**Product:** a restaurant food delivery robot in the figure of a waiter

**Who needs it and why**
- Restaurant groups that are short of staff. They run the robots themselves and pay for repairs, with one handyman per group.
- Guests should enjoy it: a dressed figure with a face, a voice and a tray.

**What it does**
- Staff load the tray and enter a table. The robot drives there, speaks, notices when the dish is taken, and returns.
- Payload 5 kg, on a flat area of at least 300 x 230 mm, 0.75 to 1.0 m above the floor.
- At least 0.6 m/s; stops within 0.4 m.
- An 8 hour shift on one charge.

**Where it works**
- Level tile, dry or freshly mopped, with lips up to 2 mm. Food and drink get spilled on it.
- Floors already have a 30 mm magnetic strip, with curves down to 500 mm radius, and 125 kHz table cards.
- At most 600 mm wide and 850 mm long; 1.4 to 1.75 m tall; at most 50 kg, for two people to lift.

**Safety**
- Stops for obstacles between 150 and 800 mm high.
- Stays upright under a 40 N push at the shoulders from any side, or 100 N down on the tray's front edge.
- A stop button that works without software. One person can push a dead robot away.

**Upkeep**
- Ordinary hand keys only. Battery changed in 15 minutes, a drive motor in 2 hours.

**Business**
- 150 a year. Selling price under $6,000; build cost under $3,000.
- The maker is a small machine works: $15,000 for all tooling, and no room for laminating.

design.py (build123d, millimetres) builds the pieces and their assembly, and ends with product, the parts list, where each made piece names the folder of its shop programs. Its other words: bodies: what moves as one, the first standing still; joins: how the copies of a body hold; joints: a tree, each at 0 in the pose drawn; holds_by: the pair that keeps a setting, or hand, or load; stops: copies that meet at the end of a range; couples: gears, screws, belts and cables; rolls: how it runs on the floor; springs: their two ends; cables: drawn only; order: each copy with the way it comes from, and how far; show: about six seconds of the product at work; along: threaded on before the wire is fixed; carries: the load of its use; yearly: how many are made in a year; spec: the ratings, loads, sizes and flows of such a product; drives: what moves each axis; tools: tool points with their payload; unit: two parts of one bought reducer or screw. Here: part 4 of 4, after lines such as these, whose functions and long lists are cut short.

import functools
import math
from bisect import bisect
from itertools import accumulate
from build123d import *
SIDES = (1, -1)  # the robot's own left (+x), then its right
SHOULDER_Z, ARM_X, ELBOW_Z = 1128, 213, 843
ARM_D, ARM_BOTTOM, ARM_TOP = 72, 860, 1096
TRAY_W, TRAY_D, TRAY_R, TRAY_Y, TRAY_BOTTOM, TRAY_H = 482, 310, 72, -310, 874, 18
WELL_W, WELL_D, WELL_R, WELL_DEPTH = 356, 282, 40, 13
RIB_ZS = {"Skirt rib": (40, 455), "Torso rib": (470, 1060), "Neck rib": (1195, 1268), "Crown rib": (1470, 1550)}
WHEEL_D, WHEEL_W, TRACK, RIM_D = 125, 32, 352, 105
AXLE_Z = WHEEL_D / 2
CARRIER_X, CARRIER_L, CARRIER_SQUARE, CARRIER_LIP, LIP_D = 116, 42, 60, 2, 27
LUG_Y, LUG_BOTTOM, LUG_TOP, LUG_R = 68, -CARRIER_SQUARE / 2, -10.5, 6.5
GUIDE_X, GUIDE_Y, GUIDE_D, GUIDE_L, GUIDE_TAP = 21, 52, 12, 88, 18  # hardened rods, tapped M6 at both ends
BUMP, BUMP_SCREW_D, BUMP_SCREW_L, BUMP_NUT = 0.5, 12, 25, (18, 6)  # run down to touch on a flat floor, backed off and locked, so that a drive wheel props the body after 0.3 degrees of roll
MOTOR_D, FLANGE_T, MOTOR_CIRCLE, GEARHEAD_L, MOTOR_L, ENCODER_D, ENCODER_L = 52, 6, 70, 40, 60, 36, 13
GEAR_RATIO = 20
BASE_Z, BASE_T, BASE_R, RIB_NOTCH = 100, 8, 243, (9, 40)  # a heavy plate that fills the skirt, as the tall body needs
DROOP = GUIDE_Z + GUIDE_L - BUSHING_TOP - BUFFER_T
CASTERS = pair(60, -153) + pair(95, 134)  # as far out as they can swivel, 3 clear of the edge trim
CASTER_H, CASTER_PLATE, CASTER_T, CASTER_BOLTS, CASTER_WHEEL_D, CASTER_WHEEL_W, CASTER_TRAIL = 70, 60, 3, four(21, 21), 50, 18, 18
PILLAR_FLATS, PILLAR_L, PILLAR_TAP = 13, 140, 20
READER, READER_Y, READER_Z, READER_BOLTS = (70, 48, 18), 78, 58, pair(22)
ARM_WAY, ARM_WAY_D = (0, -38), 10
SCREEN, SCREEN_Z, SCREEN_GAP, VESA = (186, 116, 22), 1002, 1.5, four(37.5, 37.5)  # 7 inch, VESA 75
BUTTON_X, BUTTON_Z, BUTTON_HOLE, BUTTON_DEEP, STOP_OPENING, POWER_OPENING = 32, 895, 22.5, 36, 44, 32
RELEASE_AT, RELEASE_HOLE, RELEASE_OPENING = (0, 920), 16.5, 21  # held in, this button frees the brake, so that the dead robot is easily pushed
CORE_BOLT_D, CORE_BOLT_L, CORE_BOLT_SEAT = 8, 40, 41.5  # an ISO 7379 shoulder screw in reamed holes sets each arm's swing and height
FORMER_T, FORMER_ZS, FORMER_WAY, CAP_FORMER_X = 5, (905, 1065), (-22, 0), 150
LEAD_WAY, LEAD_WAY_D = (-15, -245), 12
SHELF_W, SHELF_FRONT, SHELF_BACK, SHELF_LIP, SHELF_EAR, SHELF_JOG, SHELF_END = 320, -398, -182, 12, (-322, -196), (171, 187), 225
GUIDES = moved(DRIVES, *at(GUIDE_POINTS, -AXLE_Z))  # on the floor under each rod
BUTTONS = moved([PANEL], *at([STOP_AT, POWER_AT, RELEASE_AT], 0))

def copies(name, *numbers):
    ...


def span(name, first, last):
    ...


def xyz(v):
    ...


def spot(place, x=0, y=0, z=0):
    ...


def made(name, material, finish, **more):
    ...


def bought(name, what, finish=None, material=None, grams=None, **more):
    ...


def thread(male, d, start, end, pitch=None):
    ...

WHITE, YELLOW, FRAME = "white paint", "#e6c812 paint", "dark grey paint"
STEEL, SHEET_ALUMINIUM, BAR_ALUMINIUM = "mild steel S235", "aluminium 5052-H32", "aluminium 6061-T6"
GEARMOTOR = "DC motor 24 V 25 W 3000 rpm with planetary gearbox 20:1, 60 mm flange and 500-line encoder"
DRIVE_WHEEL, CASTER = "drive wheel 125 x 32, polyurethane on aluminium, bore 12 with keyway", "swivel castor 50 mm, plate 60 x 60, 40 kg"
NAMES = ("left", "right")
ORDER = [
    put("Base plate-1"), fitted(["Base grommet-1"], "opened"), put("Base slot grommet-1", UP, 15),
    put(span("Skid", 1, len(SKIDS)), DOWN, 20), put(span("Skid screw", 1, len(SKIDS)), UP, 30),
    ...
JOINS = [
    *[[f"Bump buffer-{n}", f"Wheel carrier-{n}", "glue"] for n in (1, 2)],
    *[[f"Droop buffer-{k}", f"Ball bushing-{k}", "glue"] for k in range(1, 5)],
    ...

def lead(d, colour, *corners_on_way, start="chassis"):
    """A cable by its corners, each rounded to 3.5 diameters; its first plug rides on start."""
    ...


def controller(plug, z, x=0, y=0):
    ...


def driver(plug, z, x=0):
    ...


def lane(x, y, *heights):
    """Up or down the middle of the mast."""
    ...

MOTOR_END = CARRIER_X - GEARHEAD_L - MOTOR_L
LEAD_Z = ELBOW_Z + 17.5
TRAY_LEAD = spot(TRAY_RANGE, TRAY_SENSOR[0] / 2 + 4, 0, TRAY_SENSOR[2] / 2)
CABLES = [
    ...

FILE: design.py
    lead(3, "white", TRAY_LEAD, (SHELF_W / 2 + 8, TRAY_LEAD.Y, TRAY_LEAD.Z), (SHELF_W / 2 + 8, LEAD_WAY[1] - 3, LEAD_Z), (ARM_X - 7, LEAD_WAY[1] - 3, LEAD_Z), (ARM_X - 13, -130, ELBOW_Z + 19), (ARM_X - 15, -50, ELBOW_Z + 14),
         (ARM_X + FORMER_WAY[0], -3, ELBOW_Z + 14), (ARM_X + FORMER_WAY[0], -3, ARM_TOP + 4), (ARM_X - 43, -3, ARM_TOP + 4), (CAP_FORMER_X + 9, -3, SHOULDER_Z + ARM_WAY[1]),
         *lane(16, -3, SHOULDER_Z + ARM_WAY[1], 520), *controller("tray", 520)[::-1]),
    lead(4, "black", *driver("brake release", 338), *lane(-15, 9, 338, RELEASE_AT[1]), spot(BUTTONS[2], z=-BUTTON_DEEP)),
]

SHOW = [{"move": {"roll": 700}, "seconds": 2.4}, {"light": True, "seconds": 1.6}, {"move": {"roll": 1200}, "seconds": 2}]

product = {
    "name": "Waiter robot",
    "yearly": 150,
    "pieces": {
        **made("Skirt front", "ABS", YELLOW), **made("Skirt rear", "ABS", YELLOW), **made("Hatch", "ABS", YELLOW), **made("Apron", "ABS", WHITE), **made("Window", "acrylic", "black plastic"),
        **made("Torso front", "ABS", WHITE), **made("Torso rear", "ABS", WHITE), **made("Head front", "ABS", WHITE), **made("Head rear", "ABS", WHITE),
        **made("Visor", "acrylic", "#05060c plastic"), **made("Ear", "ABS", YELLOW), **made("Shoulder cap", "ABS", YELLOW),
        **made("Upper arm", "ABS", WHITE), **made("Forearm top", "ABS", WHITE), **made("Forearm bottom", "ABS", WHITE), **made("Tray", "ABS", "white plastic"),
        **{name: piece for each in RIB_ZS for name, piece in made(each, "ABS", "white plastic").items()},
        **made("Pad", "ABS", "white plastic"), **made("Speaker ring", "ABS", "black plastic"), **made("Grille", "steel DC01", "black paint"),
        **made("Wheel carrier", BAR_ALUMINIUM, "aluminium"), **made("Axle", "steel C45", "blackened steel"),
        **made("Bearing spacer", "free-cutting steel 11SMnPb30", "blackened steel"), **made("Wheel spacer", "free-cutting steel 11SMnPb30", "blackened steel"), **made("Bearing sleeve", BAR_ALUMINIUM, "aluminium"),
        **made("Wheel spring", "spring steel", "zinc steel"),
        **made("Base plate", STEEL, "black paint"), **made("Caster riser", BAR_ALUMINIUM, "aluminium"), **made("Rear riser", STEEL, "zinc steel"), **made("Skid", "acetal (POM)", "black plastic"),
        **made("Lower deck", SHEET_ALUMINIUM, "aluminium"), **made("Upper deck", SHEET_ALUMINIUM, "aluminium"), **made("Battery tray", STEEL, "zinc steel"),
        **made("Track bracket", SHEET_ALUMINIUM, "aluminium"), **made("Reader hanger", SHEET_ALUMINIUM, "aluminium"),
        **{name: piece for each in ("Mast foot", "Upright", "Hip plate", "Waist plate", "Chest plate", "Shoulder beam", "Shoulder plate", "Neck plate", "Neck post", "Head plate", "Arm core", "Tray post") for name, piece in made(each, STEEL, FRAME).items()},
        **made("Head frame", SHEET_ALUMINIUM, "aluminium"), **made("Back panel", SHEET_ALUMINIUM, "aluminium"), **made("Tray shelf", SHEET_ALUMINIUM, WHITE),
        **made("Shoulder block", BAR_ALUMINIUM, "aluminium"), **made("Arm former", "ABS", "white plastic"), **made("Forearm former", "ABS", "white plastic"), **made("Cap former", "ABS", "white plastic"),
        **made("Driver board", "FR4", "green plastic"), **made("Controller board", "FR4", "green plastic"), **made("Face board", "FR4", "black plastic"),
        **bought("Gearhead", GEARMOTOR, "steel", "steel", 260), **bought("Gearhead shaft", GEARMOTOR, "steel", "steel", 200), **bought("Motor stator", GEARMOTOR, "black paint", "steel", 380),
        **bought("Motor rotor", GEARMOTOR, "copper", "steel", 210), **bought("Encoder", GEARMOTOR, "black plastic", "ABS", 15),
        **bought("Wheel hub", DRIVE_WHEEL, "aluminium", "aluminium", 290), **bought("Tyre", DRIVE_WHEEL, "#b8501e rubber", "polyurethane", 135),
        **bought("Caster plate", CASTER, "zinc steel", "steel", 110), **bought("Caster fork", CASTER, "zinc steel", "steel", 85), **bought("Caster wheel", CASTER, "grey plastic", "polyurethane", 40),
        **bought("Bearing outer ring", "BEARING 6201"), **bought("Bearing inner ring", "BEARING 6201"),
        **bought("Ball bushing", "linear ball bushing LMH12LUU, 12 x 21 x 57, sealed, with two-hole flange", "steel", "steel", 95),
        **bought("Guide rod", "linear shaft 12 g6 x 88, hardened and ground, tapped M6 at both ends", "chrome", "steel", 69,
                 threads=[thread(False, 6, (0, 0, 0), (0, 0, GUIDE_TAP)), thread(False, 6, (0, 0, GUIDE_L), (0, 0, GUIDE_L - GUIDE_TAP))]),
        **bought("Guide washer", "large washer ISO 7093 6.4 x 18 x 1.6", "zinc steel", "steel", 2.8),
        **bought("Core bolt", "shoulder screw ISO 7379 8 x 40, M6", "blackened steel", "steel", 23, threads=[thread(True, 6, (0, 0, -CORE_BOLT_L), (0, 0, -CORE_BOLT_L - 11))]),
        **bought("Pillar", "hexagon spacer M6 x 140, 13 across flats, tapped at both ends", "aluminium", "aluminium", 52, threads=[thread(False, 6, (0, 0, 0), (0, 0, PILLAR_TAP)), thread(False, 6, (0, 0, PILLAR_L), (0, 0, PILLAR_L - PILLAR_TAP))]),
        **bought("Motor key", "parallel key DIN 6885 A 3 x 3 x 8", "steel", "steel", 0.5), **bought("Rib washer", "heavy washer DIN 7349 4.3 x 12 x 1.6", "zinc steel", "steel", 1.2),
        **bought("Wheel key", "parallel key DIN 6885 A 4 x 4 x 18", "steel", "steel", 2), **bought("Axle washer", "washer 5.3 x 20 x 2", "zinc steel", "steel", 5),
        **bought("Droop buffer", "self-adhesive rubber washer 12.5 x 20 x 5", "black rubber", "rubber", 1), **bought("Bump buffer", "FOOT 20x5"),
        **bought("Edge trim", "rubber edge trim with lip, for 3 mm sheet, 680 long", "black rubber", "rubber", 90),
        **bought("Waist sealant", "elastic MS polymer sealant for kitchens, light grey, paintable", "#c4c6c8 rubber", "rubber", 50),
        **bought("Base grommet", "rubber grommet for a 44 hole in 8 mm plate", "black rubber", "rubber", 5), **bought("Deck grommet", "rubber grommet for a 44 hole in 3 mm sheet", "black rubber", "rubber", 3),
        **bought("Mast grommet", "rubber grommet for a 44 hole in 2 mm sheet", "black rubber", "rubber", 3), **bought("Head grommet", "rubber grommet for a 14 hole in 2 mm sheet", "black rubber", "rubber", 1),
        **bought("Base slot grommet", "rubber grommet for a 64 x 24 slot in 8 mm plate", "black rubber", "rubber", 4), **bought("Deck slot grommet", "rubber grommet for a 44 x 16 slot in 3 mm sheet", "black rubber", "rubber", 2),
        **bought("Battery", "LiFePO4 battery pack 25.6 V 20 Ah, 30 A, with protection board and thermistor", "blue plastic", "ABS", 5200),
        **bought("Battery strap", "hook-and-loop strap 25 x 600", "black fabric", "fabric", 15),
        **bought("Earth tag", "ring terminal M4 for 1.5 mm2", "tin", "copper", 1),
        **bought("Track sensor", "magnetic guide sensor, 16 channels, 9 to 24 V 160 mA, 200 x 50 x 18", "black plastic", "ABS", 220),
        **bought("Card reader", "RFID card reader 125 kHz, 12 V 60 mA", "grey plastic", "ABS", 70, threads=[thread(False, 4, (x, y, 0), (x, y, -9)) for x, y in READER_BOLTS]),
        **bought("Range sensor", "infrared time-of-flight obstacle sensor, 120 x 65 deg, 0.05 to 2 m, slow and stop outputs, 12 V 150 mA", "black plastic", "ABS", 28),
        **bought("Tray sensor", "slim infrared time-of-flight obstacle sensor, 120 x 45 deg, 0.05 to 2 m, slow and stop outputs, 12 V 100 mA", "black plastic", "ABS", 15),
        **bought("Rail", "DIN rail 35 x 7.5, 130 long", "zinc steel", "steel", 45), **bought("Fuse holder", "rail fuse holder 10 x 38 with fuse 15 A", "white plastic", "PA6", 60),
        **bought("Breaker", "DC circuit breaker 10 A, one pole, for rail", "white plastic", "PA6", 110), **bought("Relay", "rail relay 16 A 30 V DC, coil 12 V 0.5 W", "grey plastic", "PA6", 65),
        **bought("Charge fuse", "rail fuse holder 10 x 38 with fuse 6 A", "white plastic", "PA6", 60), **bought("Converter", "DC-DC converter 24 V to 12 V 5 A and 5 V 3 A", "aluminium", "aluminium", 260),
        **bought("Charge diode", "rail diode module, Schottky 10 A 60 V", "grey plastic", "PA6", 55),
        **bought("Speech computer", "single-board computer with Wi-Fi and sound, 5 V 5 W", "green plastic", "FR4", 55), **bought("Amplifier", "class D amplifier module 12 V 10 W", "blue plastic", "FR4", 30),
        **bought("Receiver", "2.4 GHz remote receiver module, 5 V 20 mA", "green plastic", "FR4", 9),
        **bought("Screen", "7 inch serial touchscreen 12 V 3 W, VESA 75", "black plastic", "ABS", 420, threads=[thread(False, 4, (x, y, 0), (x, y, 9)) for x, y in VESA]),
        **bought("Stop button", "emergency stop switch 22 mm, latching, normally closed, 5 A", "red plastic", "PA6", 40, threads=[thread(True, 22, (0, 0, 0), (0, 0, -14), 1)]),
        **bought("Power button", "lit latching push switch 22 mm, 24 V 10 A", "stainless steel", "stainless steel", 45, threads=[thread(True, 22, (0, 0, 0), (0, 0, -14), 1)]),
        **bought("Release button", "momentary push switch 16 mm, two normally closed contacts, 30 V 5 A", "stainless steel", "stainless steel", 22, threads=[thread(True, 16, (0, 0, 0), (0, 0, -12), 1)]),
        **bought("Button nut", "panel nut M22 x 1", "nickel", "brass", 8, threads=[thread(False, 22, (0, 0, 0), (0, 0, 5), 1)]),
        **bought("Charge socket", "keyed panel socket GX16, 3 sleeve contacts, 7 A", "nickel", "zinc", 14, threads=[thread(True, 16, (0, 0, 0), (0, 0, -12), 1)]),
        **{name: piece for each in ("Socket nut", "Release nut") for name, piece in bought(each, "panel nut M16 x 1", "nickel", "brass", 3, threads=[thread(False, 16, (0, 0, 0), (0, 0, 3), 1)]).items()},
        **bought("Socket cap", "rubber dust cap for GX16", "black rubber", "rubber", 2),
        **bought("Speaker", "loudspeaker 100 mm, 8 ohm 10 W, with foam gasket", "black paint", "steel", 340),
        **bought("Microphone", "electret microphone 10 mm in a rubber mount", "black rubber", "rubber", 3),
        **bought("Dish sensor", "film pressure sensor 312 x 204, 12 cells with rubber pucks, self-adhesive", "black plastic", "PET", 48),
        **bought("Tray knob", "knurled thumb screw M6 x 25, head 16", "black plastic", "steel", 9, threads=[thread(True, 6, (0, 0, 0), (0, 0, -25))]),
        **bought("Tray spacer", "nylon spacer 6.4 x 10 x 11", "white plastic", "PA6", 1), **bought("Tray washer", "foam washer 10 x 16 x 4", "black rubber", "foam", 0.1),
        **{name: {"bought": size} for name, size in {
            "Guide screw": "ISO7380 M6x16", "Bushing screw": "ISO4762 M4x10", "Bump screw": "ISO4017 M12x25", "Bump nut": "ISO4035 M12", "Skid screw": "ISO10642 M8x25", "Rib dowel": "ISO2338 4x30",
            "Track nut": "ISO7040 M5", "Stud nut": "ISO10511 M4", "Motor screw": "ISO4762 M4x16", "Shoulder screw": "ISO4762 M6x16",
            "Axle screw": "ISO7380 M5x12", "Caster screw": "ISO7380 M6x40", "Track screw": "ISO7380 M5x20", "Pillar screw": "ISO7380 M6x20", "Bracket screw": "ISO7380 M4x8", "Mast screw": "ISO7380 M8x20",
            "Rib screw": "ISO7380 M4x35", "Seam screw": "ISO10642 M3x8", "Shelf screw": "ISO7380 M6x12", "Head screw": "ISO7380 M5x8", "Ear screw": "ISO7380 M5x12", "Inner screw": "ISO7380 M4x10", "Outer screw": "ISO7380 M4x20",
            "Hatch screw": "ISO7380 M4x16", "Board screw": "ISO7045 M3x6", "Speaker screw": "TAPPING 3.5x13", "Standoff": "STANDOFF M3x12", "Clinch nut": "CLINCH M4", "Tray stud": "STUD M4x18",
            "Rib insert": "INSERT M3x6", "Pad insert": "INSERT M4x8", "Ear insert": "INSERT M5x10", "Dowel": "ISO2338 4x10"}.items()},
    },
    "bodies": {
        "chassis": ["Base plate-1"],
        **{body: members for n, name in enumerate(NAMES, 1) for body, members in {
            f"{name} carrier": [*[f"{piece}-{n}" for piece in ("Wheel carrier", "Bump buffer", "Bearing sleeve", "Gearhead", "Motor stator", "Encoder")],
                                *[copy for piece in ("Guide rod", "Guide washer", "Guide screw", "Bearing outer ring") for copy in copies(piece, 2 * n - 1, 2 * n)],
                                *copies("Guide screw", 2 * n + 3, 2 * n + 4), *span("Motor screw", 4 * n - 3, 4 * n)],
            f"{name} wheel": [*[f"{piece}-{n}" for piece in ("Axle", "Gearhead shaft", "Motor key", "Wheel key", "Wheel hub", "Tyre", "Bearing spacer", "Wheel spacer", "Axle washer", "Axle screw")], *copies("Bearing inner ring", 2 * n - 1, 2 * n)],
            f"{name} rotor": [f"Motor rotor-{n}"]}.items()},
        **{f"caster {part} {n}": [f"Caster {part}-{n}"] for n in range(1, 5) for part in ("fork", "wheel")},
    },
    "joins": JOINS,
    "joints": [  # the floor holds each wheel against its springs; the droop comes into play over dips in the floor and where a caster stands on a lip
        *[joint for n, (name, side) in enumerate(zip(NAMES, SIDES), 1) for joint in (
            {"name": f"{name} suspension", "type": "slide", "on": "chassis", "moves": f"{name} carrier", "at": [side * (CARRIER_X + GUIDE_X), 0, AXLE_Z], "axis": [0, 0, 1], "range": [-DROOP, BUMP], "holds_by": "load"},
            {"name": f"{name} wheel", "type": "hinge", "on": f"{name} carrier", "moves": f"{name} wheel", "at": [side * TRACK / 2, 0, AXLE_Z], "axis": [1, 0, 0]},
            {"name": f"{name} rotor", "type": "hinge", "on": f"{name} carrier", "moves": f"{name} rotor", "at": [side * (MOTOR_END + MOTOR_L / 2), 0, AXLE_Z], "axis": [1, 0, 0]})],
        *[joint for n, (x, y) in enumerate(CASTERS, 1) for joint in (
            {"name": f"caster swivel {n}", "type": "hinge", "on": "chassis", "moves": f"caster fork {n}", "at": [x, y, CASTER_H - 12], "axis": [0, 0, 1]},
            {"name": f"caster wheel {n}", "type": "hinge", "on": f"caster fork {n}", "moves": f"caster wheel {n}", "at": [x, y + CASTER_TRAIL, CASTER_WHEEL_D / 2], "axis": [1, 0, 0]})],
    ],
    "stops": [stop for n, name in enumerate(NAMES, 1) for stop in (
        {"joint": f"{name} suspension", "at": -DROOP, "between": [f"Guide washer-{2 * n}", f"Droop buffer-{2 * n}"]},
        {"joint": f"{name} suspension", "at": BUMP, "between": [f"Bump buffer-{n}", f"Bump screw-{n}"]})],
    "couples": [{"follows": f"{name} rotor", "drive": f"{name} wheel", "ratio": GEAR_RATIO, "between": [f"Motor rotor-{n}", f"Gearhead shaft-{n}"], "unit": True} for n, name in enumerate(NAMES, 1)],
    "springs": [{"copy": f"Wheel spring-{k}", "from": [f"{NAMES[(k - 1) // 2]} carrier", xyz(spot(guide, z=AXLE_Z + LUG_TOP))], "to": ["chassis", xyz(spot(guide, z=BASE_Z))]} for k, guide in enumerate(GUIDES, 1)],
    "drives": [{"joint": f"{name} wheel", "by": [f"Motor stator-{n}", f"Motor rotor-{n}"], "rated": 1.47, "peak": 3.4, "speed": 900, "brake": False} for n, name in enumerate(NAMES, 1)],
    "rolls": {"along": [0, -1, 0], "wheels": [*[[f"{name} wheel", f"Tyre-{n}"] for n, name in enumerate(NAMES, 1)], *[[f"caster wheel {n}", f"Caster wheel-{n}"] for n in range(1, 5)]]},
    "tools": [{"on": "Tray-1", "at": [0, TRAY_Y, TRAY_BOTTOM + TRAY_H - WELL_DEPTH], "payload_kg": 5}],
    "carries": [{"on": ["Tray-1"], "newtons": 49}],
    "cables": CABLES,
    "order": ORDER,
    "show": SHOW,
    "spec": {"size": [524, 730, 1550], "grams": 42000, "volts": 25.6, "watts": 50, "run_hours": 8},
}
